**Product**
A gantry handling cell with conveyors that foams refrigerator cabinets automatically.

**Who needs it and why**
Appliance plants that inject polyurethane foam between a cabinet's shell and liner. While the foam cures, every face must be held in shape.

**Cabinets and interfaces**
- 1,900 mm long, 700 mm deep, 550 to 800 mm wide; up to 100 kg. First order: 600 mm wide.
- They arrive from the plant's line at the front, 800 mm above the floor, on their backs, compressor end first. They leave the same way.
- The compressor recess is 200 mm long and 230 mm high. Two liner compartments, 650 mm deep, open upward; drawings supplied.
- Fill hole: 25 mm, central in the compressor end, 300 mm above the back, on some types 40 mm higher.
- The plant provides a foam metering unit, 200 bar oil, 400 V, 6 bar air, warm water and the fence.

**Targets**
- 30 cabinets an hour, with a 10 s pour and 4 minutes in the closed mould.
- Foam pressure up to 0.1 MPa on every face.
- Mould faces at 45 °C.
- Floor area 12 × 8 m; clear height 4.5 m.
- Plain concrete slab, anchors allowed, no pits. Total mass up to 18 t; no single lift above 3 t.
- Change to another cabinet type within one shift.

**Safety**
- CE marking; emergency stops to ISO 13850.
- A raised load stays up if a motor, gear or coupling fails.

**Business**
- 4 cells a year.
- Works cost up to €420,000, without metering unit and fence.
- We are a special-machine builder with cutting, forming, welding, machining, painting and electrical shops. Regional suppliers cover foundry work, forging, gear cutting, heat treatment, plastics and standard automation parts.

The designer's answer:

**What the foam asks for**

At 0.1 MPa a side wall takes 1.9 × 0.7 m × 0.1 MPa = 133 kN. At 800 mm width an end takes 56 kN, and bed and liner supports are pushed apart with 152 kN. These forces, not the 100 kg cabinet, size the steel.

**How many moulds, and who moves**

Pour and cure take 250 s. Lifting, locking and swapping cabinets add about 45 s, so a mould turns round in about 300 s. Two moulds give 24 cabinets an hour and three give 36, so I take three.

A mixing head at each mould would be simplest, but it triples the heads, valves and high-pressure hoses. One pour every 100 s leaves a single head idle most of the time, so one head travels behind the row. The cost aim decides this.

Cabinets could pass through the row to a second conveyor behind. That adds a 2.3 m lane to a cell already 7.2 m deep, and breaks the 8 m limit. Instead, one shuttle in front carries two lanes, 1,560 mm apart: one takes the foamed cabinet, then the shuttle shifts and the other delivers the next. Jigs 2,600 mm apart need 2 × 2,600 + 1,560 = 6,760 mm of travel; it has 7,200.

**A bed that rises over fixed plugs**

Aluminium plugs fill the liner. Lowering them would move about 0.7 t, against 2.3 t for the bed (both estimates). But a rising bed also fetches the plug holder at a type change, and its stroke can close every wall.

The front wall must hang clear while a cabinet enters. It is as tall as the cabinet, 700 mm, and drops another 85 mm when open. A 900 mm lift leaves 116 mm above the entering cabinet.

A ram or screw below would need that stroke under a bed only 460 mm above a floor without pits. So two 63 × 20 ball screws hang from the top frame, loaded in tension. Lifting while the walls close takes an estimated 30 kN. The 5.5 kW drive gives 138 N m × 2π / 0.02 m × 0.87, about 37.5 kN, at 0.12 m/s.

Each screw has its own double brake, 2 × 60 N m, beyond all the gearing. Half of 30 kN turns a screw back with at most 48 N m. A single 60 N m brake would hold that, but slipping, at about 80%, it has nothing left to stop a falling bed. The encoder on the motor can't notice a broken gear or coupling, so a speed sensor on each screw drops the brakes of both. A safety nut backs up each ball nut.

**Keeping the foam load off the lift**

Held by the screws, the foam would put 76 kN on each, five times the lifting load. Instead, air cylinders shoot four 42CrMo4 pins through horns on the bed. The bed is then set down 1.3 mm onto them, and the force closes within the bed and top frame.

The cabinet sits 100 mm behind the middle, so a rear pin is worst: 43 kN of foam and 6 kN of weight. In double shear that is 35 MPa, with about 160 MPa of bending. The rear top beam, 150 × 200 × 8, sees about 80 MPa.

**Walls that close without their own drives**

A hydraulic cylinder holding a side wall would need 133 kN / 20 MPa = 6,650 mm² of piston, for each of six walls. Instead, each wall hangs on eight 120 mm links. In the last 83 mm of lift, fixed bars stop the wall, the links swing level and it moves in by 35 mm. Once the bed is set down, the links stand 3.3 mm off level, so only 133 × 3.3 / 120 = 3.7 kN of the foam load reaches the acetal glides. Gas springs reopen the wall.

An inner post carries 700 mm of wall, up to 30 kN on its upper link. The 30 mm link pin then bends at 115 MPa. As a cantilever, the 100 × 50 mm S355 carrier post would reach about 185 MPa and bend more than 1 mm. So its tip enters a window in the plug base, which leaves at most about 80 MPa, 0.5 mm of play included.

The front wall uses the same links, lifted by the bed plate. The compressor end gets a hinged flap, shaped round the recess and carrying the fill hole. A wear-steel cam shuts it 80 mm before the top, so its arms stand upright before they latch.

**Width**

Each wall carrier slides on profile rails. Two chain-coupled Tr40 × 7 screws with opposite threads move both walls alike, from 500 to 900 mm, and lock themselves. Half to three quarters of a wall's load reaches them, as the posts' tips take the rest: up to 50 kN each on a 32 mm core, 62 MPa. The plug holder, front wall and flap face are change parts.

**Making four a year**

Frames are sawn hollow section and laser-cut plate, welded. A 60 mm plate over the bed's 2.0 × 1.6 m would weigh 1.5 t; three tube beams weigh about 270 kg. Welding distorts, so column sockets, bush seats and rail pads are finished on the weldments. The bronze bushes keep 0.48 mm of play on the 100 mm chromed columns.

The larger plug milled from solid would start as a 1 t block. Sand-cast A356 with 11 to 12 mm walls leaves the moulding faces to mill and polish, the rim to mill and the bosses to tap. Below a straight 40 mm land the faces have 1.5° of draft, and compressed air through the floor frees the liner.

Side plates are 20 mm aluminium with a copper water coil in a routed groove and laminate behind. In each jig, nine 400 W mats heat the other faces. The flap face is bent from 10 mm 5052, which takes the 15 mm inner radius.

**Conveyors, shuttle and head**

On the bed, two belts run in grooves. With 100 kg they drag 200 N; the drive gives 48 N m / 0.055 m = 870 N. Each lane has fifteen driven rollers at 152.4 mm, twelve chain pitches, so stock chain loops fit.

The loaded shuttle weighs about 1 t. A 0.5 m/s² ramp needs 500 N; its drive gives 105 N m / 0.08 m = 1,300 N, at 0.8 m/s. Rollers straddle only the rear rail, so gauge errors cannot jam it.

The head runs on a rack at 1 m/s. Its vertical slide carries about 50 kg. A ball screw would run back if its coupling broke, so a Tr28 × 5 screw with a bronze nut moves it: the thread climbs at 3.6°, and at a friction of 0.1 it locks itself up to 5.9°. The motor lifts 2.4 N m × 2π / 0.005 × 0.37, about 1,100 N. At 0.1 m/s the 131 mm down to the fill hole take 1.3 s. An air cylinder seats the nozzle with 483 N; foam on the 44 mm seal pushes back with 152 N.

Bought parts include the drives, screws, bearings, rollers, chains, cylinders, mixing head and controls.

**Cables and hoses**

Power and air pass from jig to jig through overhead ducts. Three loops hang to each bed and rise by half its lift. A floor chain feeds the shuttle. Foam hoses cross a bridge into a chain above the jigs.

**Assembly and service**

Bases are anchored. Each bed is built aside and lowered onto blocks on its base, then the columns, 144 kg each, go down through its bushes. Lowering a bed over its columns would leave about 360 mm for slings under a 4.5 m ceiling, too flat a pull for 2.3 t. This way the bed has about 2.5 m, and a column about 400 mm for its eye bolt and hook. Then come the screws, top frame, cam and lift drive. Track, shuttle, runway and head follow. Belts are spliced in place, gas springs charged in place, and each jig has two isolators, one on its top frame and one on its bed.

**Check against the brief**

- Output: to be tested; the times add up to 36 an hour.
- Foam pressure: to be tested; the members worked out above stay well below yield. Fatigue of their welds, at twelve shots an hour, is still to be worked out.
- Widths: side walls (500 to 900 mm) and lane guides (510 to 910 mm) meet 550 to 800 mm. Only the 600 mm change parts exist so far.
- Length and depth: 1,900 mm met between the end faces; 700 mm missed by 1 mm, as the belts leave 699 mm under the plug base at the top of the lift. They must sink flush first.
- Cabinet mass: met, 100 kg per lane or bed. The belts pass on 630 N against 200 N of drag; a lane's drive gives 31 N m / 0.03 m = 1,030 N, more than the cabinet weighs.
- Handover height: met, 801 mm.
- Fill hole: not shown yet at 300 mm. The belts lift the cabinet by 1 mm, which leaves the 22 mm nose 0.5 mm on one side of the 25 mm hole. Sunk belts would give 1.5 mm all round, to be compared with the head's alignment. The nozzle reaches about 430 mm above the back, but types with a higher hole need their own flap face.
- 45 °C faces: to be tested.
- Space: met, 10.8 × 7.2 m of 12 × 8 m, and 4.0 m high of 4.5 m. No pit.
- Mass: estimated 18 t, right at the limit before the winch, the bed's catch and the device that sinks the belts are added, so weight must come off the frames; heaviest lift 2.3 t of 3 t; to be weighed.
- Raised load: met at rest by the beds for motor, gear and coupling, at the estimated 30 kN. In motion it is missed: the brakes are open until a screw's speed sensor drops them at 0.15 m/s. If they take 0.15 s to grip, the bed and its turning screws, together like 5.3 t, fall 86 mm and reach 1.0 m/s. The slipping brakes have 2 × 48 N m to spare, or 30 kN, which stops them in another 88 mm. Against this fall of about 175 mm the bed needs a faster catch, such as clamps on the columns, to be sized and then tested. The head meets the target, as its screw locks itself.
- Emergency stops: one on each panel and one on the head, about 2.2 m up and so above easy reach. The back of each jig therefore has another at 1.2 m, on the flap's cam. The circuit and CE assessment are to be tested.
- Type change in one shift: missed so far, as nothing yet moves the plug holder between bed and shuttle.
- Cost: not costed; parts and hours are to be priced against €420,000. One head, one lift motor per jig that also closes the walls, and welded tube serve it.

Weak spots: a 0.7 t plug holder would drag about 1.4 kN on belts that pass on 630 N, so it needs a winch and a check of the lane. The winch's place, its anchor points for pulling out and in, and the lane's strength under the holder are to be worked out. The belts stand 1 mm above the bed plate and may mark the cabinet's back. The device that sinks them before the bed rises is still to be designed.

To the buyer: the model that follows doesn't yet have the winch, the bed's catch or the sinking belts. We will not release it until all three are in, the lane is checked and the mass is within 18 t.

design.py (build123d, millimetres) builds the pieces and their assembly, and ends with product, the parts list, where each made piece names the folder of its shop programs. Part 1 of 6:

FILE: design.py
"""Foaming cell for refrigerator cabinets: three jigs with rising beds, a twin-lane shuttle and a travelling mixing head.

X runs along the row, Y into the jigs, Z up. The origin lies on the floor under the middle jig.
"""

import math
from collections import defaultdict
from contextlib import contextmanager
from functools import cache
from types import SimpleNamespace

from build123d import *


# Hollow sections: wide, high, wall. Uprights: along x, along y, wall.
BASE_TUBE = (150, 250, 10)
BASE_STRINGER_TUBE = (150, 250, 6)
TOP_TUBE = (150, 200, 8)
SLEEVE_TUBE = (200, 200, 6)
BED_TUBE = (200, 200, 12)
MIDDLE_TUBE = (120, 220, 6)
TIE_TUBE = (160, 120, 6)
UPRIGHT_TUBE = (160, 80, 6)
SILL_TUBE = (120, 120, 8)
CAP_TUBE = (80, 40, 4)
WALL_TUBE = (80, 60, 4)
STRINGER_TUBE = (60, 100, 6)
HOLDER_TUBE = (80, 140, 5)
SQUARE_TUBE = (60, 60, 4)
RIB_TUBE = (60, 40, 4)
POST_TUBE = (80, 80, 4)
CHASSIS_TUBE = (60, 100, 4)
TRACK_TUBE = (100, 80, 6)
RUNWAY_TUBE = (100, 180, 8)
HANGER_TUBE = (100, 100, 6)
DUCT_TUBE = (100, 100, 3)
FLOOR_DUCT_TUBE = (120, 80, 3)
GUIDE_TUBE = (30, 30, 4)
CARRIER_TUBE = (30, 50, 3)
BEARER_TUBE = (60, 60, 6)

# Jig frame
JIG_PITCH = 2600
JIG_X = (-JIG_PITCH, 0, JIG_PITCH)
COLUMN_X, COLUMN_Y, COLUMN_D = 910, 700, 100
COLUMN_PLAY = 0.08
FOOT_SIDE, FOOT_T, ANCHOR_AT = 250, 25, 100
BASE_LENGTH = 1960
BASE_TOP = FOOT_T + BASE_TUBE[1]
BASE_STRINGER_X = 300
SOCKET_H, SOCKET_FLOOR, SOCKET_D, SOCKET_SCREW_Z = 160, 60, 150, 120
HEAD_H, HEAD_FLOOR, HEAD_D = 40, 20, 145
SOCKET_DRAIN, COLUMN_SCREW_HOLE = 50, 22
TOP_Z = 2700
ROOF_Z = TOP_Z + TOP_TUBE[1]
TOP_SIDE_LENGTH, TOP_END_LENGTH = 1760, 1380
TOP_INNER_Y, TOP_END_Y, OUTRIGGER_X = 350, 1075, 560
STOP_BAR, STOP_BAR_X = (320, 50, 60), 530
PAD_T = 20

# Bed
LIFT = 900
BED_Z, SLEEVE_TOP, NIPPLE_Z = 460, 1738, 1600
BED_BEAM_TOP = BED_Z + BED_TUBE[1]
BUSH_PLATE_T, COLLAR_SIDE, BUSH_LEAD_IN = 50, 220, 1
BUSH_BORE = COLUMN_D + 0.4  # sockets, bush seats and heads are bored on their weldments, to 0.05 of the same centres
BUSH_D, BUSH_L, BUSH_FLANGE = 120, 70, (150, 12)
TIE_TOP = BED_Z + TIE_TUBE[1]
UPRIGHT_Y, UPPER_TIE_Z = 140, 1540
NUT_PLATE_TOP, NUT_PLATE_T = 1435, 25
HORN_X, HORN_Z, HORN_T = 740, 1875, 25
LOCK_BLOCK, LOCK_STROKE, LOCK_PIN, LOCK_PIN_THREAD = (100, 140, 150), 50, (30, 75), (12, 22)
HORN_EYE, LOCK_PLAY = 32, 0.3
SET_DOWN = (HORN_EYE - LOCK_PIN[0]) / 2 + LOCK_PLAY  # the locked bed sinks so far onto its pins
LOCK_CYLINDER, LOCK_BOLT, LOCK_ROD_PITCH = (66, 95), 23.25, 1.25  # ISO 21287, bore 50, rod M12 x 1.25

# Lift drive
SHAFT_Z = 2980
LIFT_GEAR_X, LIFT_GEAR_BOLT = -130, (190, 200)
LIFT_LEAD, LIFT_THREAD = 20, (1320, 2580)
LIFT_NUT_CIRCLE, LIFT_NUT_FLANGE, LIFT_NUT_L, SAFETY_NUT = 115, 20, 130, (85, 45)  # DIN 69051, 63 x 20
THRUST_H, THRUST_FLOOR, THRUST_FLANGE, THRUST_BOLT = 90, 15, (180, 15), 53
THRUST_BEARING = (40, 90, 36.5)  # 3308
THRUST_Z = TOP_Z - PAD_T - THRUST_H + THRUST_FLOOR
BEVEL_BOLT, BEVEL_FOOT = (45, 85), 12
LINE_SHAFT_LENGTH, LINE_KEY_X, GEAR_KEY_L, BEVEL_KEY_L = 1770, 860, 100, 45  # the keys bear 67 and 83 MPa at peak torque
LIFT_HUB, SHAFT_COLLAR = LIFT_GEAR_BOLT[0] + 30, (45, 16)  # DIN 705 A
BEVEL_SIDE, BRAKE_SHAFT_D, SCREW_BRAKE = 140, 42, (165, 150)

# Bed conveyor
BED_TOP, BED_PLATE_T = 800, 20
BELT_X, BELT_W, BELT_T, BELT_TRACK_W = 170, 60, 3, 63
GLIDE_TAPE_T, TAKE_UP, TAKE_UP_HALF, JACK_LUG = 0.5, (-7, 5), 65, (20, 15, 30)  # the idler is jacked back 7: 360 N a strand, which pass on 630 N
DECK = BED_TOP + 1
BELT_TRACK_Z = DECK - BELT_T - GLIDE_TAPE_T
PULLEY_D, PULLEY_W, PULLEY_HUB = 110, 64, 24
PULLEY_Z = DECK - BELT_T - PULLEY_D / 2
DRIVE_Y, IDLER_Y = -1420, 788
STRINGER_X, STRINGER_Y = (95, 330), (-1350, 715)
SOLE, SOLE_BOLT_X = (800, 120, 20), 250
SOLE_TOP, CHEEK_T = BED_BEAM_TOP + SOLE[2], 15
CHEEK_X = STRINGER_X[1] + STRINGER_TUBE[0] / 2
BED_PLATE_Y, COMB_X, COMB_FROM = (STRINGER_Y[0], 850), (245, 448), -1200
COMB_Y, COMB_SLOT, COMB_TOOTH = range(-1100, 801, 100), 30, (26, 18)
BED_SCREW_Y = (-1250, -550, 50, 650)
BELT_GEAR_X, GEAR_SPACER_Y = 455, -1320
EYE_X, EYE_Z = 480, 880
MANIFOLD_X, MANIFOLD_Y, MANIFOLD_Z, MANIFOLD_BOLT = -520, -1300, (670, 740), 100
EYES = [(s * EYE_X, MANIFOLD_Y + 10, EYE_Z) for s in (-1, 1)]
CABINET_STOP, CABINET_STOP_BOLT, CABINET_SENSOR_Y = (120, 20, 60), 40, 835

# Heating mats keep the plugs, the comb plate, the end wall and the flap at 45 C, as the water does the side walls
PLATE_MAT, PLUG_MAT_W, PLUG_MAT_TOP, MAT_T, MAT_BOX = (400, 120), 100, -100, 3, (60, 30, 20)
COMB_MAT_Y, FRIDGE_MAT_Y, FREEZER_MAT_Y = (-400, 400), (-360, 0, 360), (-215, 30)

# Cabinet, lying on its back
CABINET_HALF, CABINET_Y, CABINET_DEEP = 300, (-850, 1050), 698
STEP_Y, STEP_Z = 850, 1030  # compressor step
LINER_PLAY = 0.5

# The foam presses with up to 0.1 MPa: 133 kN on a side wall, 42 kN on each end, 114 kN between bed and plugs. In the last 40 mm of the lift
# the carrier posts and the flap's arms enter windows in the plug base, and the end hangers enter the comb plate, so every wall is held at both edges.
LATCH_DEEP, LATCH_PLAY, LATCH_SIDE, LATCH_LEAD = 40, 0.5, 5, (5, 20)
HANGER_DEEP, HANGER_LEAD = 18, (3, 8)
SHUT_ROOM = 2  # the walls stop this far short of level links, so that weld errors cannot jam the lift

# Side walls and width setting. Plug holder, hanging wall and flap face are changed with the cabinet's model:
# the holder is unscrewed onto a pallet on the raised bed, and is to leave on the shuttle; the winch that moves it is still missing.
CHAIN_PITCH, CHAIN_ROLLER = 12.7, 8.51  # ISO 606 08B
LINK_L, LINK_OPEN, LINK_T, LINK_W, LINK_SPAN = 120, 45, 20, 60, 400
WALL_OUT = LINK_L * (1 - math.cos(math.radians(LINK_OPEN)))
WALL_DROP = LINK_L * math.sin(math.radians(LINK_OPEN))
PIN_D, PIN_SHOULDER, PIN_HEAD, PIN_FLATS = 30, LINK_T + 0.4, (42, 10), 36
PIN_PILOT, PIN_THREAD, PIN_RELIEF = 30, 16, (13, 4)  # the full shank sits in the post: 115 MPa of bending under 30 kN
GLIDE = (40, 10)
SHOE_PROUD, SHOE_Z, SHOE_SCREW_Y = 30, 130, (15, 45)  # the open walls' shoes leave the cabinet 5 a side
WALL_LENGTH, WALL_H, WALL_T, INSULATION_T = 2300, 696, 20, 10
WALL_FRAME_Z, WALL_RAIL_Z = (5, 695), (35, 245, 455, 665)
WALL_SCREW_Y = (-900, 0, 900)
POST_Y, RIB_Y, POST_T = 1050, 350, 50
WALL_POST_W, CARRIER_POST_X, HANGER_W = 60, (-40, 60), 80
STATIONS = (-POST_Y, -RIB_Y, RIB_Y, POST_Y)
SPRING_Z = -50  # from a pivot
WALL_POST_X = CABINET_HALF + WALL_T + INSULATION_T + WALL_TUBE[0] + WALL_POST_W / 2
WALL_POST_Z = (BED_TOP + WALL_FRAME_Z[0], TOP_Z - STOP_BAR[2] - LIFT)
CARRIER_X = WALL_POST_X + LINK_L
SLIDE_H, SLIDE_BOLT, SLIDE_RAIL_X, SLIDE_RAIL_L, SLIDE_RAIL_W, SLIDE_RAIL_HOLES = 60, 30, 610, 350, 45, (-105, 0, 105)
RAIL_PAD, RAIL_PAD_EDGE, SILL_PAD = (70, 12), 3, (80, 100, 8)  # milled on the weldments
WIDTH_TEETH, WIDTH_CHAIN_LINKS = 19, 170
WIDTH_Y = (WIDTH_CHAIN_LINKS - WIDTH_TEETH) * CHAIN_PITCH / 4
WIDTH_Z, WIDTH_CHEEK_X, WIDTH_CHAIN_X = 630, 900, 1005
SILL_Z = BED_BEAM_TOP + RAIL_PAD[1] + SLIDE_H + SILL_PAD[2]
SILL_SCREW_Y = [s * y for s in (-1, 1) for y in (COLUMN_Y - SLIDE_BOLT, COLUMN_Y + SLIDE_BOLT)]
CARRIER_POST_Z, CARRIER_RAIL_Z = (SILL_Z + SILL_TUBE[1], 1500 + LATCH_DEEP), 1380
PIVOT_Z = (930, 930 + LINK_SPAN)
COIL_D, COIL_WALL, COIL_RUNS, COIL_PITCH, COIL_Z, COIL_TURN_Y = 12, 1.5, 2, 350, 175, 900
WIDTH_RANGE, WIDTH_LEAD = (-50, 150), 7  # each wall
GUARD_SCREW_Y, GUARD_SCREW_Z = 400, 520

# Compressor flap
FLAP_Y, FLAP_Z, FLAP_OPEN = 860, 700, 60
FLAP_ARM_X, FLAP_LUG_X, FLAP_T = 235, (-261, 261, 843), 25
FLAP_SHAFT, FLAP_SHAFT_X = 40, (-290, 878)
FLAP_RIB_Z, FLAP_SCREWS = (500, 630, 760), ((-10, 170), (190, 440), (190, 700))
FILL_Z, FILL_HOLE, SEAL_FLANGE, SEAL_SQUEEZE, NOSE = 1100, 32, (44, 3), 0.5, (22, 28)
LEVER_L, LEVER_T, LEVER_OPEN, CAM_X, CAM_T, CAM_RISE = 200, 20, 35, 881, 20, 820
CAM_BOLTS = ((880, 110), (880, 200), (980, 155))
REAR_STOP, REAR_STOP_BOLT, REAR_STATION = (1030, 1200), (25, 50), (74, 0, 90)  # the stop button behind each jig, on the cam
CAM_TOP_BOLTS, FLAP_LEAD = ((910, 2590), (910, 2650)), (12, 20)  # held at both ends, the cam keeps its place to 0.75; the arms' lead-in takes 3

# Plugs, holder and hanging wall
PLUG_Z, PLUG_DEEP, PLUG_W, PLUG_WALL, PLUG_CORNER, PLUG_DRAFT = 2400, 650, 516, 11, 45, 1.5
FRIDGE_PLUG_Y, FREEZER_PLUG_Y, PLUG_STEP = (-808, 290), (350, 1008), (200, 230)
PLUG_BOLT_X, PLUG_BOLT_IN, PLUG_BOSS_H, PLUG_LAND, RELEASE_PORT = 120, 25, 55, 40, (150, 80)
PLUG_BASE_Y, EAR_X, EAR_W = (-1130, 1180), 680, 120
HOLDER_RIB_Z = PLUG_Z + PAD_T
HOLDER_Z = HOLDER_RIB_Z + SQUARE_TUBE[1]
HOLDER_X, HOLDER_Y, HOLDER_RIB_Y = 230, (-1330, 1100), (-560, -200, 160, 520, 880)
MOUNT, MOUNT_BOLT, MOUNT_DOWEL = (720, 120, 40), (325, 32), 30
DOWEL_HOLES = (MOUNT_DOWEL - 0.04, MOUNT_DOWEL + 0.04)  # reamed S7 to grip and F7 to slide
END_WALL_W, END_WALL_H, END_POST_X = 594, 696, 100
END_RAIL_Z, END_SCREW_Z, END_PIVOT_Z = (25, 240, 455, 670), (130, 565), (150, 150 + LINK_SPAN)
END_POST_Y = CABINET_Y[0] - WALL_T - RIB_TUBE[0] - WALL_POST_W / 2
END_HANGER_Y, END_HANGER_Z, END_TIE_Z = END_POST_Y - LINK_L, BED_TOP + LIFT - HANGER_DEEP, (1750, 1970, 2330)

# Operator panel, valve stand, I/O
PANEL_X, PANEL_Z, PANEL_SIDE, PANEL_DEEP, PANEL_T = 930, 1645, 290, 150, 2
PANEL_POST_Z, POST_CAP_T, POST_FOOT_T = 1440, 5, 10
PANEL_Y = -TOP_SIDE_LENGTH / 2 - POST_CAP_T - POST_TUBE[1]
SCREEN, GLASS, SCREEN_Z, STOP_BUTTON_Z = (212, 156), (152, 96), 35, -98
PANEL_SCREW, SCREEN_CUT, SCREEN_BOLT = (24, 100), (184, 140), (99, 60)
STAND_W, STAND_H, STAND_BOLT_X, STAND_UNIT_Z, VALVE_BOLT = 220, 330, 70, (90, 230), 95
IO_BOX, IO_BOLT, SOCKET_X, SOCKET_Y = (240, 120, 150), 135, (-90, -45, 0, 45, 90), 42
TOP_IO_X, BED_IO_X, BED_IO_Z = 450, 250, 540
SWITCH_Y, SWITCH_BOLT = -450, 30

# Worm gear size 050 with an IEC 71 B14 motor
WORM_W, WORM_BOLT, WORM_CENTRES, WORM_CHEEK_T = 92, 40, 50, 12
UCFL205 = SimpleNamespace(bore=25, length=130, wide=68, bolts=99, flange=14, hub=27, high=36, rim=34)
UCFL208 = SimpleNamespace(bore=40, length=175, wide=100, bolts=144, flange=15, hub=36, high=51, rim=52)
FOLLOWER_D, FOLLOWER_SEAT, FOLLOWER_SHANK = 52, (24, 18), 41  # KRE 52

# Shuttle
LANE_PITCH, LANE_Y, LANE_HALF, LANE_Z, LANE_T = 1560, -2700, 510, (570, 790), 6
CABINET_RUN = sum(CABINET_Y) / 2 - LANE_Y
SHUTTLE_X, SHUTTLE_Y, SHUTTLE_RANGE = LANE_PITCH / 2, -2780, (-4300, 2900)
CHASSIS_Y, CHASSIS_X, CHASSIS_AXLE_X, CHASSIS_Z = 540, (305, 1255), 915, (135, 380)
CHASSIS_TOP = CHASSIS_Z[1] + SQUARE_TUBE[1]
LEG_X, LEG_Y, LEG_PAD_T = 475, 381, 12
AXLE_X, AXLE_D, AXLE_CHEEK_Y, TRAVEL_CHEEK_Y = (CHASSIS_X[1] + CHASSIS_AXLE_X) / 2, 40, 395, 65
WHEEL_D, WHEEL_W, WHEEL_HUB = 160, 60, 20
TRAVEL_GEAR_W, TRAVEL_BOLT = 130, (55, 35)
ROLLERS, ROLLER_PITCH, ROLLER_D, ROLLER_X, ROLLER_AXLE_D = 15, 12 * CHAIN_PITCH, 60, (-495, 450), 15
ROLLER_Y = [(k - (ROLLERS - 1) / 2) * ROLLER_PITCH for k in range(ROLLERS)]
ROLLER_Z = DECK - ROLLER_D / 2
ROLLER_WALL, ROLLER_TEETH, ROW_X = 2, 14, (466, 488)
LANE_END = ROLLER_Y[-1] + 60
LANE_GEAR_X = 420
GUIDE_PLAY, GUIDE_STRIP_T, GUIDE_Z, GUIDE_LENGTH = 5, 12, 840, 2140
GUIDE_X = CABINET_HALF + GUIDE_PLAY + GUIDE_STRIP_T + GUIDE_TUBE[0] / 2
GUIDE_ARM, GUIDE_CLAMP_X, BRACKET_BOLT = (50, 8), 30, 13  # the guides are set from 510 to 910
LANE_SENSOR_Z = 685
BRACKET_Y = [k * ROLLER_PITCH for k in (-4.5, 4.5)]
BRACKET_SCREW_Y = [y + dy for y in BRACKET_Y for dy in (-BRACKET_BOLT, BRACKET_BOLT)]
BOX_BEARER_Y = -150
STRIP_SCREW_Y = (-900, 0, 900)
END_GUARD_X, END_GUARD_Z = 483, (600, 690)

# Track and floor ducts
RAIL_Y, RAIL = 470, (50, 25)
RAIL_TOP = TRACK_TUBE[1] + RAIL[1]
AXLE_Z = RAIL_TOP + WHEEL_D / 2
TRACK_X, TRACK_LENGTH = 80, 5200  # middle, and length of each half
SLEEPER_X = range(-4880, 4721, 960)
TROUGH_Y, TROUGH_LENGTH, TROUGH_X = -1850, 2700, range(-4200, 3901, 2700)
FLOOR_DUCT_AT, FLOOR_DUCT_LENGTH = (-1600, -3710), (5800, 1200)
FRONT_TAB_X, DUCT_TAB_X = (-4400, -500, 1300, 4300), (90, 1540, 4000)
TAB, TAB_HOLE = (60, 200, FOOT_T), 70
BUFFER_H, BUFFER_Z, DOCK_Y, LIMIT_Y, FLAG_H = 15, 80, -2160, -2100, 187
END_BUFFER, SHUTTLE_OVERRUN, HEAD_OVERRUN, LIMIT_PAST = 80, 100, 40, 30  # at full speed a buffer gives 40 and pushes with 7 kN

# Runway and head carriage
HANGER_X, HANGER_BOLT_Z = 385, (2740, 2810)
HANGER_Y = TOP_END_Y + TOP_TUBE[0] / 2 + PAD_T + HANGER_TUBE[1] / 2
RUNWAY_Y, RUNWAY_Z, RUNWAY_LENGTH = HANGER_Y + HANGER_TUBE[1], (2330, 2840), 3350
RUNWAY_FACE = RUNWAY_Y + RUNWAY_TUBE[0] / 2
RUNWAY_RAIL, RUNWAY_RAIL_Y = (20, 30), 1335
TRAY_Y, TRAY_Z, TRAY_LENGTH, TRAY_X = 1180, 3070, 2300, (-2700, -400, 1900)
HEAD_X, HEAD_RANGE = JIG_PITCH, (-5400, 200)
MODULE, PINION_TEETH, RACK_TEETH, RACK_SIDE, RACK_Z = 4, 20, 160, 40, 2400
PINION_W, BACKLASH = 36, 0.2
RACK_LENGTH = RACK_TEETH * MODULE * math.pi
RACK_BOLT_X, RACK_BOLT_Z = (-900, -300, 300, 900), 15
PINION_X, PINION_Z, SERVO_BOLT = 235, RACK_Z + RACK_SIDE - MODULE + MODULE * PINION_TEETH / 2, 50
CARRIAGE_Y, CARRIAGE_W, CARRIAGE_Z, CARRIAGE_T = 1425, 640, (2195, 3170), 20
TRACK_ROLLER_X, TRACK_ROLLER_D = 250, 80
TRACK_ROLLER_Z = (RUNWAY_Z[0] - RUNWAY_RAIL[1] - TRACK_ROLLER_D / 2 - 0.2, RUNWAY_Z[1] + RUNWAY_TUBE[1] + RUNWAY_RAIL[1] + TRACK_ROLLER_D / 2)
SHELF, SHELF_Z, SHELF_BOLT_X = (260, 110, 30), (2260, 3120), (-120, -50, 50, 120)
SHELF_SEAT, HEAD_NUT_HOLE = (40, 47 - 0.02), 40.5
ROD_X, ROD_Y, ROD_D = 90, 1510, 30
HEAD_SLIDE, HEAD_SLIDE_Z, HEAD_STROKE, HEAD_LEAD, HEAD_NUT_BOLT = (260, 100, 90), 2990, 700, 5, 20
MAST_TUBE, MAST_BOLT = (100, 60, 4), (32, 20)
LIFT_SERVO_BOLT, SERVO_SPACER = 32, 65
NOZZLE_Z, NOZZLE_STROKE, YOKE_Y, YOKE_BOLT, SEAT_CYLINDER_BOLT = 2130, 200, 1690, (55, 18), (30, 60)
SEAT_CYLINDER_Y, NOZZLE_SEATED = YOKE_Y + 120, NOZZLE_STROKE - 10
SEAT_ROD_X, SEAT_ROD_D, SEAT_BODY_W, SEAT_BODY_Y = 75, 30, 200, (24, 304)
STRIKER_T, RUNWAY_STOP, RUNWAY_STOP_BOLT, HEAD_LIMIT_X = 10, (90, 110, 80), (20, 25), -280
RUNWAY_STOP_X = HEAD_X + HEAD_RANGE[1] + CARRIAGE_W / 2 + STRIKER_T + HEAD_OVERRUN + END_BUFFER
RUNWAY_STOP_Z, HEAD_BUFFER_Y = RUNWAY_Z[1] + RUNWAY_TUBE[1] / 2, CARRIAGE_Y + CARRIAGE_T / 2 - RUNWAY_FACE
STATION_Z, STATION_BOLT, STATION_DEEP = 2280, 48, 60
CHAIN_MAST_X, CHAIN_MAST_Z, GAUGE_X, GAUGE_SPAN = -280, 3120, 240, 140
HEAD_VALVE = (-235, 2700)
# Feed and return of polyol and of isocyanate, and the oil's two lines. Each: diameter, side, layer in the chain, x on the gauge block, port on the head
HEAD_HOSES = ((18, -1, 10, -140, (85, -15, 235)), (18, -1, -11, -100, (45, 25, 235)), (14, -1, -32, -25, (29, 0, 110)),
              (14, 1, 10, 25, (29, 0, 110)), (18, 1, -11, 100, (45, 25, 235)), (18, 1, -32, 140, (85, -15, 235)))
HOSE_Y = 15

# Cable chains; bend: hinges in the bend; lower, upper: links in each run; play: degrees that a hinge gives at either end
HEAD_CHAIN = SimpleNamespace(pitch=175, high=110, wide=200, bend=6, lower=2, upper=18, play=0.5)
FLOOR_CHAIN = SimpleNamespace(high=34, radius=105, end=60, fixed_x=-1475, bend_x=-3225)
CHAIN_BOLT, CHAIN_FOOT = 25, 2
CHAIN_FIXED_X = HEAD_X + CHAIN_MAST_X - (HEAD_CHAIN.upper - HEAD_CHAIN.lower) * HEAD_CHAIN.pitch
CHAIN_ARM_Z = TRAY_Z + 3 + HEAD_CHAIN.pitch / math.tan(math.pi / 2 / HEAD_CHAIN.bend) + HEAD_CHAIN.high + 2 * CHAIN_FOOT

# Supply bridge and riser
BRIDGE_Z, BRIDGE_Y, BRIDGE_POST_Y, BRIDGE_BOLT = 3370, (-2200, 2050), 560, (40, 75)
BRIDGE_ARM_Z, DROP_X = 3205, 250
DUCT_Y, DUCT_Z, DUCT_HOLE = BRIDGE_POST_Y - BRIDGE_BOLT[1], ROOF_Z - DUCT_TUBE[1] / 2, 50
RISER_X, RISER_INLET_Z, RISER_HOLE_Z, TRACK_INLET_X = -4160, 300, 600, 1500
INLET_BOLT, INLET_PORTS, INLET_DEEP = 85, (-50, 0, 50), 60
LOOP_X, LOOP_Z = 700, 220  # the bed's supply loops hang free, and rise by half of its lift

S235, S355, C45, CRMO, ALUMINIUM, SHEET_STEEL = "mild steel S235", "structural steel S355", "steel C45", "alloy steel 42CrMo4", "aluminium 6061-T6", "steel DC01"
ORANGE, GREY, BLACK, CREAM, BLUE = "#e2491d paint", "#7d858c paint", "#1e1f22 paint", "#e6e2d6 paint", "#2b87d3 paint"
YELLOW, AMBER, PALE, NAVY, SLATE, SILVER = "#f2cf35 paint", "#eea54a paint", "#b4bcc8 paint", "#1f2c5c paint", "#7f97ab paint", "#c9ccd0 paint"
RIGHT, LEFT, BACK, FRONT, UP, DOWN = (1, 0, 0), (-1, 0, 0), (0, 1, 0), (0, -1, 0), (0, 0, 1), (0, 0, -1)
ORIGIN, BOTH = (0, 0, 0), (-1, 1)
COARSE = {4: 0.7, 5: 0.8, 6: 1, 8: 1.25, 10: 1.5, 12: 1.75, 14: 2, 16: 2, 20: 2.5, 24: 3}  # ISO 261
KEYWAY_DEEP = 3.3  # DIN 6885, shafts of 22 to 44
SUNK_HEAD = 2.24  # ISO 10642, in diameters of the thread
CATALOGUE = {}


# Entries of the parts list

def title(make):
    return make.__name__.removeprefix("make_").replace("_", " ").capitalize()


def made(material, finish, **more):
    def enter(make):
        CATALOGUE[title(make)] = {"folder": make.__name__.removeprefix("make_"), "material": material, "finish": finish, **more}
        return cache(make)
    return enter


def bought(name, material, finish, grams, *threads, **more):
    def enter(make):
        CATALOGUE[title(make)] = {"bought": name, "material": material, "finish": finish, "grams": grams, "threads": list(threads), **more}
        return cache(make)
    return enter


def threads(d, length, way, *points, male=False, pitch=None):
    return [{"male": male, "d": d, "pitch": pitch or COARSE[d], "from": list(p), "to": [a + length * b for a, b in zip(p, way)]} for p in points]


# Places

def on(point, way=UP, across=None):
    """A place whose z points along way, and whose x points across."""
    return Location(Plane(point, x_dir=across or (BACK if way[0] else RIGHT), z_dir=way))


def grid(xs, ys, zs):
    """All points with these coordinates; each is one value or several."""
    xs, ys, zs = (v if hasattr(v, "__iter__") else [v] for v in (xs, ys, zs))
    return [(x, y, z) for x in xs for y in ys for z in zs]


def pair(offset, middle=0):
    return middle - offset, middle + offset


def ring(d, count, z):
    return [(d / 2 * math.cos(2 * math.pi * k / count), d / 2 * math.sin(2 * math.pi * k / count), z) for k in range(count)]


def span(ends):
    return ends[1] - ends[0]


def mid(ends):
    return (ends[0] + ends[1]) / 2


# Features; each works on the piece that is being built

def block(xs, ys, zs, mode=Mode.ADD):
    with Locations((mid(xs), mid(ys), mid(zs))):
        Box(abs(span(xs)), abs(span(ys)), abs(span(zs)), mode=mode)


def rod(d, length, way, *points, mode=Mode.ADD):
    with Locations(*[on(p, way) for p in points]):
        Cylinder(d / 2, length, align=(Align.CENTER, Align.CENTER, Align.MIN), mode=mode)


def drill(d, depth, way, *points):
    rod(d, depth, way, *points, mode=Mode.SUBTRACT)


def tap(d, depth, way, *points, pitch=None):
    """Blind threads; the core hole goes three pitches deeper."""
    pitch = pitch or COARSE[d]
    drill(d, depth, way, *points)
    drill(round(d - pitch, 1), depth + 3 * pitch, way, *points)


def countersink(d, depth, way, *points):
    drill(1.125 * d, depth, way, *points)
    with Locations(*[on(p, way) for p in points]):
        Cone(SUNK_HEAD * d / 2, d / 2, (SUNK_HEAD - 1) * d / 2, align=(Align.CENTER, Align.CENTER, Align.MIN), mode=Mode.SUBTRACT)


def bolt_way(d, access, across, way, *points):
    """Through a hollow section: the screw clamps the first wall, and its head and key pass the second."""
    drill(d, across / 2, way, *points)
    drill(access, across / 2, way, *[Vector(p) + Vector(way) * across / 2 for p in points])


def hexagon(flats, zs, mode=Mode.ADD):
    with BuildSketch(Plane.XY.offset(zs[0])) as section:
        RegularPolygon(flats / 2, 6, major_radius=False)
    extrude(section.sketch, amount=span(zs), mode=mode)


def tube(size, length, along):
    """A hollow section. Along X or Y it is centred and lies on z = 0; along Z it stands there."""
    wide, high, wall = size
    plane = {"X": Plane((-length / 2, 0, high / 2), BACK, RIGHT), "Y": Plane((0, -length / 2, high / 2), RIGHT, BACK), "Z": Plane.XY}[along]
    with BuildSketch(plane) as section:
        RectangleRounded(wide, high, 2 * wall)
        RectangleRounded(wide - 2 * wall, high - 2 * wall, wall, mode=Mode.SUBTRACT)
    extrude(section.sketch, amount=length)


def plate(plane, thickness, *corners, mode=Mode.ADD):
    """A flat shape through corners (u, v) or (u, v, radius)."""
    with BuildSketch(plane) as outline:
        with BuildLine():
            Polyline(*[c[:2] for c in corners], close=True)
        make_face()
        for u, v, radius in (c for c in corners if len(c) == 3):
            fillet(outline.vertices().sort_by_distance((u, v, 0))[0], radius)
    extrude(outline.sketch, amount=thickness, dir=plane.z_dir, mode=mode)


def sheet_profile(thickness, radius, *corners):
    """Corners (x, z) lie on the sheet's middle line; the radius is the inner one."""
    return SimpleNamespace(thickness=thickness, radius=radius, corners=corners)


def folded(profile, length):
    """Sheet folded square along Y."""
    with BuildSketch(Plane.XZ) as section:
        with BuildLine():
            FilletPolyline(*profile.corners, radius=profile.radius + profile.thickness / 2)
        trace(line_width=profile.thickness)
    extrude(section.sketch, amount=length / 2, both=True)


def turned(*steps, mode=Mode.ADD):
    """A body about Z through (diameter, z)."""
    with BuildSketch(Plane.XZ) as half:
        with BuildLine():
            Polyline(*[(d / 2, z) for d, z in steps], close=True)
        make_face()
    revolve(half.sketch, Axis.Z, mode=mode)


def sleeve(bore, d, zs, edge=0.5):
    """A ring or, with no bore, a shaft about Z, with its edges broken."""
    z0, z1 = zs
    inside = [(bore + 2 * edge, z1), (bore, z1 - edge), (bore, z0 + edge), (bore + 2 * edge, z0)] if bore else [(0, z1), (0, z0)]
    turned((d - 2 * edge, z0), (d, z0 + edge), (d, z1 - edge), (d - 2 * edge, z1), *inside)


def key_size(shaft):
    """DIN 6885 A: width, height, length, depth in the shaft."""
    return (8, 7, 25, 4) if shaft <= 30 else (12, 8, 50, 5)


def keyseat(shaft, *places, length=None):
    wide, _, usual, deep = key_size(shaft)
    with BuildSketch(Plane.YZ.offset(shaft / 2 - deep)) as seats:
        with Locations(*[(0, z) for z in places]):
            SlotOverall(length or usual, wide, rotation=90)
    extrude(seats.sketch, amount=deep, mode=Mode.SUBTRACT)


def keyway(shaft, zs):
    block((0, shaft / 2 + KEYWAY_DEEP), pair(key_size(shaft)[0] / 2), zs, Mode.SUBTRACT)


def pitch_radius(teeth):
    return CHAIN_PITCH / 2 / math.sin(math.pi / teeth)


def sprocket_rim(teeth, z, first_gap=0):
    with BuildSketch(Plane.XY.offset(z)) as rim:
        Circle(pitch_radius(teeth) + 2.4)
        with PolarLocations(pitch_radius(teeth) + 3, teeth, first_gap):
            SlotCenterToCenter(6, CHAIN_ROLLER + 0.1, mode=Mode.SUBTRACT)
    extrude(rim.sketch, amount=3.6, both=True)


def chain_loop(teeth, centres):
    """08B chain round two equal sprockets, the second along X; its links are drawn as one band"""
    d = 2 * pitch_radius(teeth)
    with BuildSketch() as plates:
        with Locations((centres / 2, 0)):
            SlotCenterToCenter(centres, d + 11.8)
            SlotCenterToCenter(centres, d - 11.8, mode=Mode.SUBTRACT)
    extrude(plates.sketch, amount=8.5, both=True)
    with BuildSketch() as tooth_room:
        with Locations((centres / 2, 0)):
            SlotCenterToCenter(centres, d + 4.9)
    extrude(tooth_room.sketch, amount=3.9, both=True, mode=Mode.SUBTRACT)


def finned_motor(plane, d, length, flange):
    """An induction motor that stands on the plane, its terminal box toward the plane's x."""
    with BuildSketch(plane.offset(0.15 * length)) as ribs:
        Circle(0.44 * d)
        with PolarLocations(0.45 * d, 16):
            Rectangle(0.1 * d, 0.03 * d)
    extrude(ribs.sketch, amount=0.55 * length)
    low = (Align.CENTER, Align.CENTER, Align.MIN)
    with Locations(plane):
        Cylinder(flange / 2, 12, align=low)
        Cylinder(0.36 * d, 0.15 * length, align=low)
        with Locations((0, 0, 0.7 * length)):
            Cylinder(0.51 * d, 0.25 * length, align=low)  # fan cowl
        with Locations((0, 0, 0.95 * length)):
            Cone(0.51 * d, 0.42 * d, 0.05 * length, align=low)
        with Locations((0.55 * d, 0, 0.4 * length)):
            Box(0.35 * d, 0.5 * d, 0.5 * d)  # terminal box


# Jig base and columns

@made(S235, GREY)
def make_foot_plate():
    with BuildPart() as foot:
        block(pair(FOOT_SIDE / 2), pair(FOOT_SIDE / 2), (0, FOOT_T))
        fillet(foot.edges().filter_by(Axis.Z), 10)
        drill(22, FOOT_T, UP, *grid(pair(ANCHOR_AT), pair(ANCHOR_AT), 0))
        drill(24, FOOT_T, UP, (ANCHOR_AT, 0, 0))  # M24 levelling screw
    return foot.part


@made(S235, BLACK)
def make_base_cross_beam():
    with BuildPart() as beam:
        tube(BASE_TUBE, BASE_LENGTH, "X")
    return beam.part


@made(S235, BLACK)
def make_base_stringer():
    with BuildPart() as beam:
        tube(BASE_STRINGER_TUBE, 2 * COLUMN_Y - BASE_TUBE[0], "Y")
    return beam.part


@made(S235, GREY)
def make_column_socket():
    with BuildPart() as socket:
        turned((0, 0), (SOCKET_D - 2, 0), (SOCKET_D, 1), (SOCKET_D, SOCKET_H - 2), (SOCKET_D - 4, SOCKET_H),
               (COLUMN_D + 2, SOCKET_H), (COLUMN_D, SOCKET_H - 1), (COLUMN_D, SOCKET_FLOOR), (0, SOCKET_FLOOR))
        drill(SOCKET_DRAIN, SOCKET_FLOOR, UP, ORIGIN)
        drill(16, 30, LEFT, (SOCKET_D / 2, 0, SOCKET_SCREW_Z))
    return socket.part


@made(C45, "chrome")
def make_column():
    length = TOP_Z - HEAD_FLOOR - BASE_TOP - SOCKET_FLOOR
    with BuildPart() as column:
        sleeve(0, COLUMN_D - COLUMN_PLAY, (0, length), 0.4)
        tap(20, 40, DOWN, (0, 0, length))
    return column.part


@made(S235, GREY)
def make_column_head():
    with BuildPart() as head:
        turned((COLUMN_SCREW_HOLE, 0), (HEAD_D - 2, 0), (HEAD_D, 1), (HEAD_D, HEAD_H - 3), (HEAD_D - 6, HEAD_H),
               (COLUMN_D + 2, HEAD_H), (COLUMN_D, HEAD_H - 1), (COLUMN_D, HEAD_FLOOR), (COLUMN_SCREW_HOLE, HEAD_FLOOR))
    return head.part


# Top frame

@made(S235, GREY)
def make_top_side_beam():
    wide, high, wall = TOP_TUBE
    with BuildPart() as beam:
        tube(TOP_TUBE, TOP_SIDE_LENGTH, "Y")
        drill(DUCT_HOLE, wide, RIGHT, *grid(-wide / 2, pair(DUCT_Y), DUCT_Z - TOP_Z))  # cable ways
        drill(45, high, UP, ORIGIN)  # lift screw
        drill(COLUMN_SCREW_HOLE, wall, UP, *grid(0, pair(COLUMN_Y), 0))
        drill(36, wall, DOWN, *grid(0, pair(COLUMN_Y), high))  # way in for the column's screw
        drill(8, wall, DOWN, *grid(pair(BEVEL_BOLT[0]), pair(BEVEL_BOLT[1]), high))
        drill(6, wall, UP, *grid(0, pair(SWITCH_BOLT, SWITCH_Y), 0))
        for y in pair(BRIDGE_POST_Y):
            drill(8, wall, DOWN, *grid(pair(BRIDGE_BOLT[0]), pair(BRIDGE_BOLT[1], y), high))  # for a duct or a bridge post
    return beam.part


@made(S235, GREY)
def make_top_cross_beam():
    with BuildPart() as beam:
        tube(TOP_TUBE, 2 * COLUMN_X - TOP_TUBE[0], "X")
        drill(6, TOP_TUBE[2], DOWN, *grid(pair(IO_BOLT, TOP_IO_X), 0, TOP_TUBE[1]))
    return beam.part


@made(S235, GREY)
def make_top_end_beam():
    with BuildPart() as beam:
        tube(TOP_TUBE, TOP_END_LENGTH, "X")
        drill(8, TOP_TUBE[2], DOWN, *grid(pair(STAND_BOLT_X), 0, TOP_TUBE[1]))
    return beam.part


@made(S235, GREY)
def make_outrigger():
    with BuildPart() as beam:
        tube(TOP_TUBE, TOP_END_Y - COLUMN_Y - TOP_TUBE[0], "Y")
    return beam.part


@made(S235, GREY)
def make_stop_bar():
    with BuildPart() as bar:
        block(pair(STOP_BAR[0] / 2), pair(STOP_BAR[1] / 2), (-STOP_BAR[2], 0))
    return bar.part


@made(S235, GREY)
def make_thrust_pad():
    with BuildPart() as pad:
        block(pair(THRUST_FLANGE[0] / 2), pair(THRUST_FLANGE[0] / 2), (-PAD_T, 0))
        fillet(pad.edges().filter_by(Axis.Z), 10)
        drill(50, PAD_T, DOWN, ORIGIN)
        drill(12, PAD_T, DOWN, *grid(pair(THRUST_BOLT), pair(THRUST_BOLT), 0))
    return pad.part


@made(S235, GREY)
def make_gear_plate():
    with BuildPart() as base:
        block(pair(LIFT_GEAR_BOLT[0] + 40), pair(TOP_INNER_Y + 40), (0, PAD_T))
        fillet(base.edges().filter_by(Axis.Z), 10)
        drill(16, PAD_T, UP, *grid(pair(LIFT_GEAR_BOLT[0]), pair(LIFT_GEAR_BOLT[1]), 0))
    return base.part


@made(S235, GREY)
def make_hanger_pad():
    with BuildPart() as pad:
        block(pair(50), (0, PAD_T), (HANGER_BOLT_Z[0] - TOP_Z - 25, 170))
        drill(16, PAD_T, BACK, *[(0, 0, z - TOP_Z) for z in HANGER_BOLT_Z])
    return pad.part


def mount_bar(hole, dowel):
    block(pair(MOUNT[0] / 2), pair(MOUNT[1] / 2), (0, MOUNT[2]))
    drill(hole, MOUNT[2], UP, *grid(pair(MOUNT_BOLT[0]), pair(MOUNT_BOLT[1]), 0))
    drill(dowel, MOUNT[2], UP, ORIGIN)


@made(S235, GREY)
def make_mount_pad():
    with BuildPart() as pad:
        mount_bar(20, DOWEL_HOLES[1])
    return pad.part


@made(S235, GREY)
def make_lock_block():  # about the pin, its back on y = 0
    wide, deep, high = LOCK_BLOCK
    bottom, slot = TOP_Z - HORN_Z - LIFT, (TOP_TUBE[0] - SLEEVE_TUBE[1]) / 2
    with BuildPart() as clevis:
        block(pair(wide / 2), (-deep, 0), (bottom, bottom + high))
        plate(Plane.YZ.offset(-wide / 2), wide, (slot + 8, bottom), (slot + 3, bottom + 15), (slot + 3, 48, 8),
              (slot - HORN_T - 3, 48, 8), (slot - HORN_T - 3, bottom + 15), (slot - HORN_T - 8, bottom), mode=Mode.SUBTRACT)
        drill(LOCK_PIN[0], deep, FRONT, ORIGIN)
        tap(6, 18, BACK, *[(s * LOCK_BOLT, -deep, s * LOCK_BOLT) for s in BOTH])
    return clevis.part


@made(CRMO, "blackened steel", threads=threads(*LOCK_PIN_THREAD, UP, ORIGIN, pitch=LOCK_ROD_PITCH))
def make_lock_pin():  # before the shot the bed is set down on it and the lift's brakes are opened, so the foam load bypasses the screws
    d, length = LOCK_PIN[0] - LOCK_PLAY, LOCK_PIN[1]
    with BuildPart() as pin:
        turned((0, 0), (d - 1, 0), (d, 0.5), (d, length - 4), (d - 4, length), (0, length))
        tap(*LOCK_PIN_THREAD, UP, ORIGIN, pitch=LOCK_ROD_PITCH)
    return pin.part


# Lift drive

@made(S235, "blackened steel")
def make_thrust_housing():
    seat, (flange, thick), top = THRUST_BEARING[1] - 0.03, THRUST_FLANGE, THRUST_H - THRUST_FLOOR  # N7
    with BuildPart() as housing:
        turned((78, -THRUST_FLOOR), (116, -THRUST_FLOOR), (120, 2 - THRUST_FLOOR), (120, top - thick), (flange - 2, top - thick), (flange, top - thick + 1),
               (flange, top - 1), (flange - 2, top), (seat + 2, top), (seat, top - 1), (seat, 0), (78, 0))
        drill(13.5, thick, DOWN, *grid(pair(THRUST_BOLT), pair(THRUST_BOLT), top))
    return housing.part


@made(S235, "blackened steel")
def make_bearing_spacer():
    with BuildPart() as spacer:
        sleeve(78, THRUST_BEARING[1] - 0.2, (0, THRUST_H - THRUST_FLOOR - THRUST_BEARING[2]))
    return spacer.part


@made(C45, "bright steel")
def make_line_shaft():
    with BuildPart() as shaft:
        sleeve(0, 29.98, pair(LINE_SHAFT_LENGTH / 2), 0.4)  # g6
        keyseat(30, *pair(LINE_KEY_X), length=BEVEL_KEY_L)
        keyseat(30, LIFT_GEAR_X, length=GEAR_KEY_L)
    return shaft.part


# Bed frame

@made(S235, ORANGE)
def make_bed_sleeve():
    with BuildPart() as post:
        tube(SLEEVE_TUBE, SLEEVE_TOP - BED_Z - 2 * BUSH_PLATE_T, "Z")
        drill(10, SLEEVE_TUBE[2], LEFT, (SLEEVE_TUBE[0] / 2, 0, NIPPLE_Z - BED_Z - BUSH_PLATE_T))
    return post.part


def bush_plate(side, corner):
    with BuildSketch() as outline:
        RectangleRounded(side, side, corner)
    extrude(outline.sketch, amount=BUSH_PLATE_T)
    mouth = BUSH_D + 2 * BUSH_LEAD_IN
    turned((0, 0), (BUSH_D, 0), (BUSH_D, BUSH_PLATE_T - BUSH_LEAD_IN), (mouth, BUSH_PLATE_T), (0, BUSH_PLATE_T), mode=Mode.SUBTRACT)


@made(S235, ORANGE)
def make_sleeve_foot():
    with BuildPart() as foot:
        bush_plate(SLEEVE_TUBE[0], 2 * SLEEVE_TUBE[2])
    return foot.part


@made(S235, ORANGE)
def make_sleeve_collar():
    with BuildPart() as collar:
        bush_plate(COLLAR_SIDE, 16)
    return collar.part


@made("phosphor bronze", "bronze")
def make_guide_bush():
    d, (flange, thick) = BUSH_D + 0.08, BUSH_FLANGE
    with BuildPart() as bush:
        turned((BUSH_BORE + 2, -BUSH_L), (d - 2, -BUSH_L), (d, 3 - BUSH_L), (d, 0), (flange, 0), (flange, thick - 1), (flange - 2, thick),
               (BUSH_BORE + 2, thick), (BUSH_BORE, thick - 1), (BUSH_BORE, 1 - BUSH_L))
    return bush.part


@made(S235, ORANGE)
def make_bed_cross_beam():
    wide, high, wall = BED_TUBE
    with BuildPart() as beam:
        tube(BED_TUBE, 2 * COLUMN_X - SLEEVE_TUBE[0], "X")
        drill(12, wall, DOWN, *grid([s * SLIDE_RAIL_X + x for s in BOTH for x in SLIDE_RAIL_HOLES], 0, high), *grid(pair(SOLE_BOLT_X), 0, high))
        drill(6, wall, FRONT, *grid(pair(IO_BOLT, BED_IO_X), wide / 2, BED_IO_Z - BED_Z))
    return beam.part


@made(S235, ORANGE)
def make_rail_pad():  # the rail is pushed against its edge
    wide, thick = RAIL_PAD
    with BuildPart() as pad:
        block(pair(SLIDE_RAIL_L / 2), pair(wide / 2), (0, thick))
        block(pair(SLIDE_RAIL_L / 2), (SLIDE_RAIL_W / 2, wide / 2), (thick, thick + RAIL_PAD_EDGE))
        drill(12, thick, UP, *grid(SLIDE_RAIL_HOLES, 0, 0))
    return pad.part


@made(S235, ORANGE)
def make_bed_middle_beam():
    with BuildPart() as beam:
        tube(MIDDLE_TUBE, 2 * COLUMN_X - TIE_TUBE[0], "X")
    return beam.part


@made(S235, ORANGE)
def make_lower_tie():
    with BuildPart() as tie:
        tube(TIE_TUBE, 2 * COLUMN_Y - SLEEVE_TUBE[1], "Y")
        drill(6, TIE_TUBE[2], LEFT, *grid(TIE_TUBE[0] / 2, pair(GUARD_SCREW_Y), GUARD_SCREW_Z - BED_Z))
        drill(72, TIE_TUBE[1], UP, ORIGIN)  # the lift screw's end passes
    return tie.part


@made(S235, ORANGE)
def make_upper_tie():
    with BuildPart() as tie:
        tube(TIE_TUBE, COLUMN_Y - SLEEVE_TUBE[1] / 2 - UPRIGHT_Y + UPRIGHT_TUBE[1] / 2, "Y")
    return tie.part


@made(S235, ORANGE)
def make_bed_upright():
    with BuildPart() as upright:
        tube(UPRIGHT_TUBE, UPPER_TIE_Z - TIE_TOP, "Z")
    return upright.part


NUT_BOLTS = ring(LIFT_NUT_CIRCLE, 6, 0)


@made(S235, ORANGE)
def make_nut_plate():
    with BuildPart() as seat:
        block(pair(UPRIGHT_TUBE[0] / 2), pair(UPRIGHT_Y - UPRIGHT_TUBE[1] / 2), (-NUT_PLATE_T, 0))
        drill(96, NUT_PLATE_T, DOWN, ORIGIN)
        drill(12, NUT_PLATE_T, DOWN, *NUT_BOLTS)
    return seat.part


@made(S355, ORANGE)
def make_lock_horn():  # about its eye
    with BuildPart() as horn:
        plate(Plane.XZ.offset(-HORN_T / 2), HORN_T, (160, -395), (160, -195), (55, -195, 15), (55, -115), (35, -80), (35, 35, 30), (-35, 35, 30), (-35, -200), (75, -395))
        drill(HORN_EYE, HORN_T, BACK, (0, -HORN_T / 2, 0))
    return horn.part


@made(S235, ORANGE)
def make_width_cheek():
    with BuildPart() as cheek:
        plate(Plane.YZ, CHEEK_T, (-75, TIE_TOP - WIDTH_Z), (75, TIE_TOP - WIDTH_Z), (75, 35, 10), (17, 35), (17, -17, 15), (-17, -17, 15), (-17, 35), (-75, 35, 10))
        drill(14, CHEEK_T, RIGHT, *grid(0, pair(UCFL205.bolts / 2), 0))
    return cheek.part


def worm_seat(tail):
    """It carries a worm gear on z = 0."""
    block((-tail, 60), pair(55), (-WORM_CHEEK_T, 0))
    drill(66, WORM_CHEEK_T, DOWN, ORIGIN)
    drill(8, WORM_CHEEK_T, DOWN, *grid(pair(WORM_BOLT), pair(WORM_BOLT), 0))


@made(S235, ORANGE)
def make_gear_cheek():
    with BuildPart() as cheek:
        worm_seat(140)
        block((0, 60), pair(17), (-WORM_CHEEK_T, 0), Mode.SUBTRACT)  # a shaft drops in here
    return cheek.part


WIDTH_GUARD = sheet_profile(2, 2, (1, -25), (1, 45), (49, 45), (49, 175), (5, 175))


@made(SHEET_STEEL, GREY)
def make_width_chain_guard():
    with BuildPart() as guard:
        folded(WIDTH_GUARD, 2 * WIDTH_Y + 130)
        drill(6.6, 2, RIGHT, *grid(0, pair(GUARD_SCREW_Y), 0))
    return guard.part


# Bed conveyor

@made(S235, CREAM)
def make_conveyor_sole():
    with BuildPart() as sole:
        block(pair(SOLE[0] / 2), pair(SOLE[1] / 2), (0, SOLE[2]))
        drill(13.5, SOLE[2], UP, *grid(pair(SOLE_BOLT_X), 0, 0))
    return sole.part


@made(S235, CREAM)
def make_conveyor_stringer():
    with BuildPart() as stringer:
        tube(STRINGER_TUBE, span(STRINGER_Y), "Y")
        drill(6, STRINGER_TUBE[2], DOWN, *[(0, y - mid(STRINGER_Y), STRINGER_TUBE[1]) for y in BED_SCREW_Y])
    return stringer.part


def shaft_cheek():
    """About the shaft; its tail points along y."""
    plate(Plane.YZ.offset(-CHEEK_T / 2), CHEEK_T, (-72, -10), (-45, -35), (150, -35), (150, 35), (-45, 35), (-72, 10))
    drill(40, CHEEK_T, RIGHT, (-CHEEK_T / 2, 0, 0))


@made(S235, CREAM)
def make_conveyor_cheek():
    with BuildPart() as cheek:
        shaft_cheek()
        drill(14, CHEEK_T, RIGHT, *grid(-CHEEK_T / 2, pair(UCFL205.bolts / 2), 0))
    return cheek.part


@made(S235, CREAM)
def make_idler_cheek():
    with BuildPart() as cheek:
        shaft_cheek()
        with BuildSketch(Plane.YZ):
            with Locations(*grid(pair(UCFL205.bolts / 2, -mid(TAKE_UP)), 0, 0)):
                SlotCenterToCenter(span(TAKE_UP), 15.5)
        extrude(amount=CHEEK_T, both=True, mode=Mode.SUBTRACT)
    return cheek.part


@made(S235, "zinc steel")
def make_take_up_plate():  # the idler bearing's screws go into it
    half = TAKE_UP_HALF
    with BuildPart() as slider:
        plate(Plane.XY.offset(-CHEEK_T / 2), CHEEK_T, (-half, -26), (40, -26), (half, -10), (half, 10), (40, 26), (-half, 26))
        drill(28, CHEEK_T, UP, (0, 0, -CHEEK_T / 2))
        drill(14, CHEEK_T, UP, *grid(pair(UCFL205.bolts / 2), 0, -CHEEK_T / 2))
    return slider.part


@made(S235, CREAM)
def make_jack_lug():  # about its screw
    wide, thick, high = JACK_LUG
    with BuildPart() as lug:
        block((-CHEEK_T / 2, wide - CHEEK_T / 2), pair(thick / 2), pair(high / 2))
        drill(8, thick, BACK, (0, -thick / 2, 0))
    return lug.part


@made(S235, CREAM)
def make_comb_abutment():  # it takes the 21 kN with which the end hangers push the comb plate forward
    with BuildPart() as bar:
        block(pair(STRINGER_X[0] + STRINGER_TUBE[0] / 2), (-PAD_T, 0), (0, STRINGER_TUBE[1]))
    return bar.part


@made(ALUMINIUM, "aluminium")
def make_cabinet_stop():  # the belts creep the cabinet against it
    wide, thick, high = CABINET_STOP
    with BuildPart() as stop:
        block(pair(wide / 2), (0, thick), (-BED_PLATE_T, high - BED_PLATE_T))
        drill(9, thick, BACK, *grid(pair(CABINET_STOP_BOLT), 0, -BED_PLATE_T / 2))
    return stop.part


@made(S235, CREAM)
def make_gear_spacer():
    with BuildPart() as spacer:
        tube(SQUARE_TUBE, BELT_GEAR_X - WORM_CHEEK_T - CHEEK_X - CHEEK_T, "X")
    return spacer.part


@made(S235, ORANGE)
def make_manifold_plate():
    with BuildPart() as back:
        block((-130, -CHEEK_X - CHEEK_T - MANIFOLD_X), (0, 10), (-40, span(MANIFOLD_Z) + 35))
        drill(8, 10, BACK, *grid(pair(MANIFOLD_BOLT), 0, (0, span(MANIFOLD_Z))))
    return back.part


@made(S235, CREAM)
def make_sensor_post():
    with BuildPart() as post:
        block(pair(25), (0, 8), (-160, 30))
        drill(4, 8, BACK, *grid(0, 0, pair(15)))
    return post.part


def end_windows(x, thick, ys):
    with Locations(*grid(pair(x), mid(ys), 0)):
        RectangleRounded(thick + 2 * LATCH_SIDE, span(ys), 4, mode=Mode.SUBTRACT)

@made(ALUMINIUM, "aluminium")
def make_comb_plate():
    (root, tip), (front, rear) = COMB_X, BED_PLATE_Y
    with BuildPart() as comb:
        with BuildSketch():
            Polygon((-root, front), (root, front), (root, COMB_FROM), (tip, COMB_FROM), (tip, rear), (-tip, rear), (-tip, COMB_FROM), (-root, COMB_FROM), align=None)
            with Locations(*grid(pair(tip), COMB_Y, 0)):
                Rectangle(2 * (tip - root), COMB_SLOT, mode=Mode.SUBTRACT)
            with Locations(*grid(pair(BELT_X), rear, 0)):
                Rectangle(PULLEY_W + 6, 2 * (rear - IDLER_Y) + PULLEY_D, mode=Mode.SUBTRACT)  # idler pulleys
            end_windows(END_POST_X, POST_T, (END_HANGER_Y - HANGER_W / 2 - LATCH_PLAY, END_HANGER_Y + HANGER_W / 2 + LATCH_SIDE))
        extrude(amount=-BED_PLATE_T)
        for x in pair(BELT_X):
            block(pair(BELT_TRACK_W / 2, x), BED_PLATE_Y, (BELT_TRACK_Z - BED_TOP, 0), Mode.SUBTRACT)  # belt tracks
        countersink(6, BED_PLATE_T, DOWN, *grid(pair(STRINGER_X[0]), BED_SCREW_Y, 0))
        drill(18, BED_PLATE_T, DOWN, (0, CABINET_SENSOR_Y, 0))  # M18 x 1
        tap(8, 24, FRONT, *grid(pair(CABINET_STOP_BOLT), rear, -BED_PLATE_T / 2))
    return comb.part


@made(ALUMINIUM, "aluminium")
def make_belt_pulley():
    half, hub = PULLEY_W / 2, PULLEY_W / 2 + PULLEY_HUB
    with BuildPart() as pulley:
        turned((26, -half), (PULLEY_D - 2, -half), (PULLEY_D, 1 - half), (PULLEY_D, half - 1), (PULLEY_D - 2, half), (57, half), (57, hub - 1), (55, hub),
               (26, hub), (25, hub - 0.5), (25, 0.5 - half))
        drill(8, 20, FRONT, (0, 28.5, half + PULLEY_HUB / 2))
    return pulley.part


@made(C45, "blackened steel")
def make_belt_drive_shaft():
    with BuildPart() as shaft:
        sleeve(0, 24.96, (-CHEEK_X - CHEEK_T, BELT_GEAR_X + WORM_W + 15), 0.4)
        keyseat(25, BELT_GEAR_X + WORM_W / 2)
    return shaft.part


@made(C45, "blackened steel")
def make_belt_idler_shaft():
    with BuildPart() as shaft:
        sleeve(0, 24.96, pair(CHEEK_X + 5), 0.4)
    return shaft.part


# Side walls

@made(S355, CREAM)
def make_carrier_sill():
    with BuildPart() as sill:
        tube(SILL_TUBE, 2 * (POST_Y + POST_T), "Y")
        bolt_way(11, 18, SILL_TUBE[1], UP, *grid(pair(SLIDE_BOLT), SILL_SCREW_Y, 0))
        bolt_way(16.5, 26, SILL_TUBE[1], UP, *grid(pair(SLIDE_BOLT), pair(WIDTH_Y), 0))
    return sill.part


@made(S235, CREAM)
def make_sill_pad():
    with BuildPart() as pad:
        block(pair(SILL_PAD[0] / 2), pair(SILL_PAD[1] / 2), (-SILL_PAD[2], 0))
        drill(11, SILL_PAD[2], DOWN, *grid(pair(SLIDE_BOLT), pair(SLIDE_BOLT), 0))
    return pad.part


PIVOT_HOLES = grid(0, -POST_T / 2, (0, LINK_SPAN))
PIVOT_SEATS = grid(0, POST_T / 2, (0, LINK_SPAN))
PIVOT_THREADS = threads(PIN_THREAD, POST_T - PIN_PILOT, BACK, *PIVOT_HOLES)
MIRRORED_THREADS = threads(PIN_THREAD, POST_T - PIN_PILOT, FRONT, *PIVOT_SEATS)
CARRIER_POST_ENDS = [z - PIVOT_Z[0] for z in CARRIER_POST_Z]
HANGER_ENDS = [z - BED_TOP - LIFT - END_PIVOT_Z[0] for z in (PLUG_Z, END_HANGER_Z)]


def post_bar(xs, ends, lead=None):
    """About its lower pivot, with the links on its +y side. With a lead-in, its second end is a latch."""
    (root, tip), (inner, outer) = ends, xs
    nose = [(outer, tip - math.copysign(lead[1], tip - root)), (outer - lead[0], tip)] if lead else [(outer, tip)]
    plate(Plane.XZ.offset(-POST_T / 2), POST_T, (inner, root), (outer, root), *nose, (inner, tip))
    drill(PIN_THREAD, POST_T, BACK, *PIVOT_HOLES)
    drill(PIN_D, PIN_PILOT, FRONT, *PIVOT_SEATS)  # H7


@made(S355, CREAM, threads=PIVOT_THREADS)
def make_carrier_post():
    with BuildPart() as post:
        post_bar(CARRIER_POST_X, CARRIER_POST_ENDS, LATCH_LEAD)
        drill(12, POST_T, BACK, (0, -POST_T / 2, SPRING_Z))
        tap(8, 24, RIGHT, (CARRIER_POST_X[0], 0, LINK_SPAN / 2))
    return post.part


@made(S355, CREAM, threads=MIRRORED_THREADS)
def make_mirrored_carrier_post():
    other_hand = make_carrier_post()
    with BuildPart() as post:
        mirror(other_hand, Plane.XZ)
    return post.part


WALL_POST_TOP = WALL_POST_Z[1] - SHUT_ROOM - GLIDE[1] - PIVOT_Z[0]
END_POST_FOOT = SHUT_ROOM + GLIDE[1] - END_PIVOT_Z[0]


@made(S355, CREAM, threads=PIVOT_THREADS)
def make_wall_post():
    with BuildPart() as post:
        post_bar(pair(WALL_POST_W / 2), (WALL_POST_Z[0] - PIVOT_Z[0], WALL_POST_TOP))
        drill(12, POST_T, BACK, (0, -POST_T / 2, LINK_SPAN + SPRING_Z))
        tap(8, 24, DOWN, (0, 0, WALL_POST_TOP))
    return post.part


@made(S355, CREAM, threads=PIVOT_THREADS)
def make_end_hanger():
    with BuildPart() as post:
        post_bar(pair(HANGER_W / 2), HANGER_ENDS, HANGER_LEAD)
        tap(8, 24, RIGHT, (-HANGER_W / 2, 0, LINK_SPAN / 2))
    return post.part


@made(S355, CREAM, threads=MIRRORED_THREADS)
def make_mirrored_end_hanger():
    other_hand = make_end_hanger()
    with BuildPart() as post:
        mirror(other_hand, Plane.XZ)
    return post.part


@made(S355, CREAM, threads=PIVOT_THREADS)
def make_end_post():
    with BuildPart() as post:
        post_bar(pair(WALL_POST_W / 2), (END_POST_FOOT, END_WALL_H - END_PIVOT_Z[0]))
        tap(8, 24, UP, (0, 0, END_POST_FOOT))
    return post.part


@made(S235, CREAM)
def make_carrier_rail():  # between two posts, so that the carrier passes the operator panel at its widest setting
    with BuildPart() as rail:
        tube(CARRIER_TUBE, POST_Y - RIB_Y - POST_T, "Y")
    return rail.part
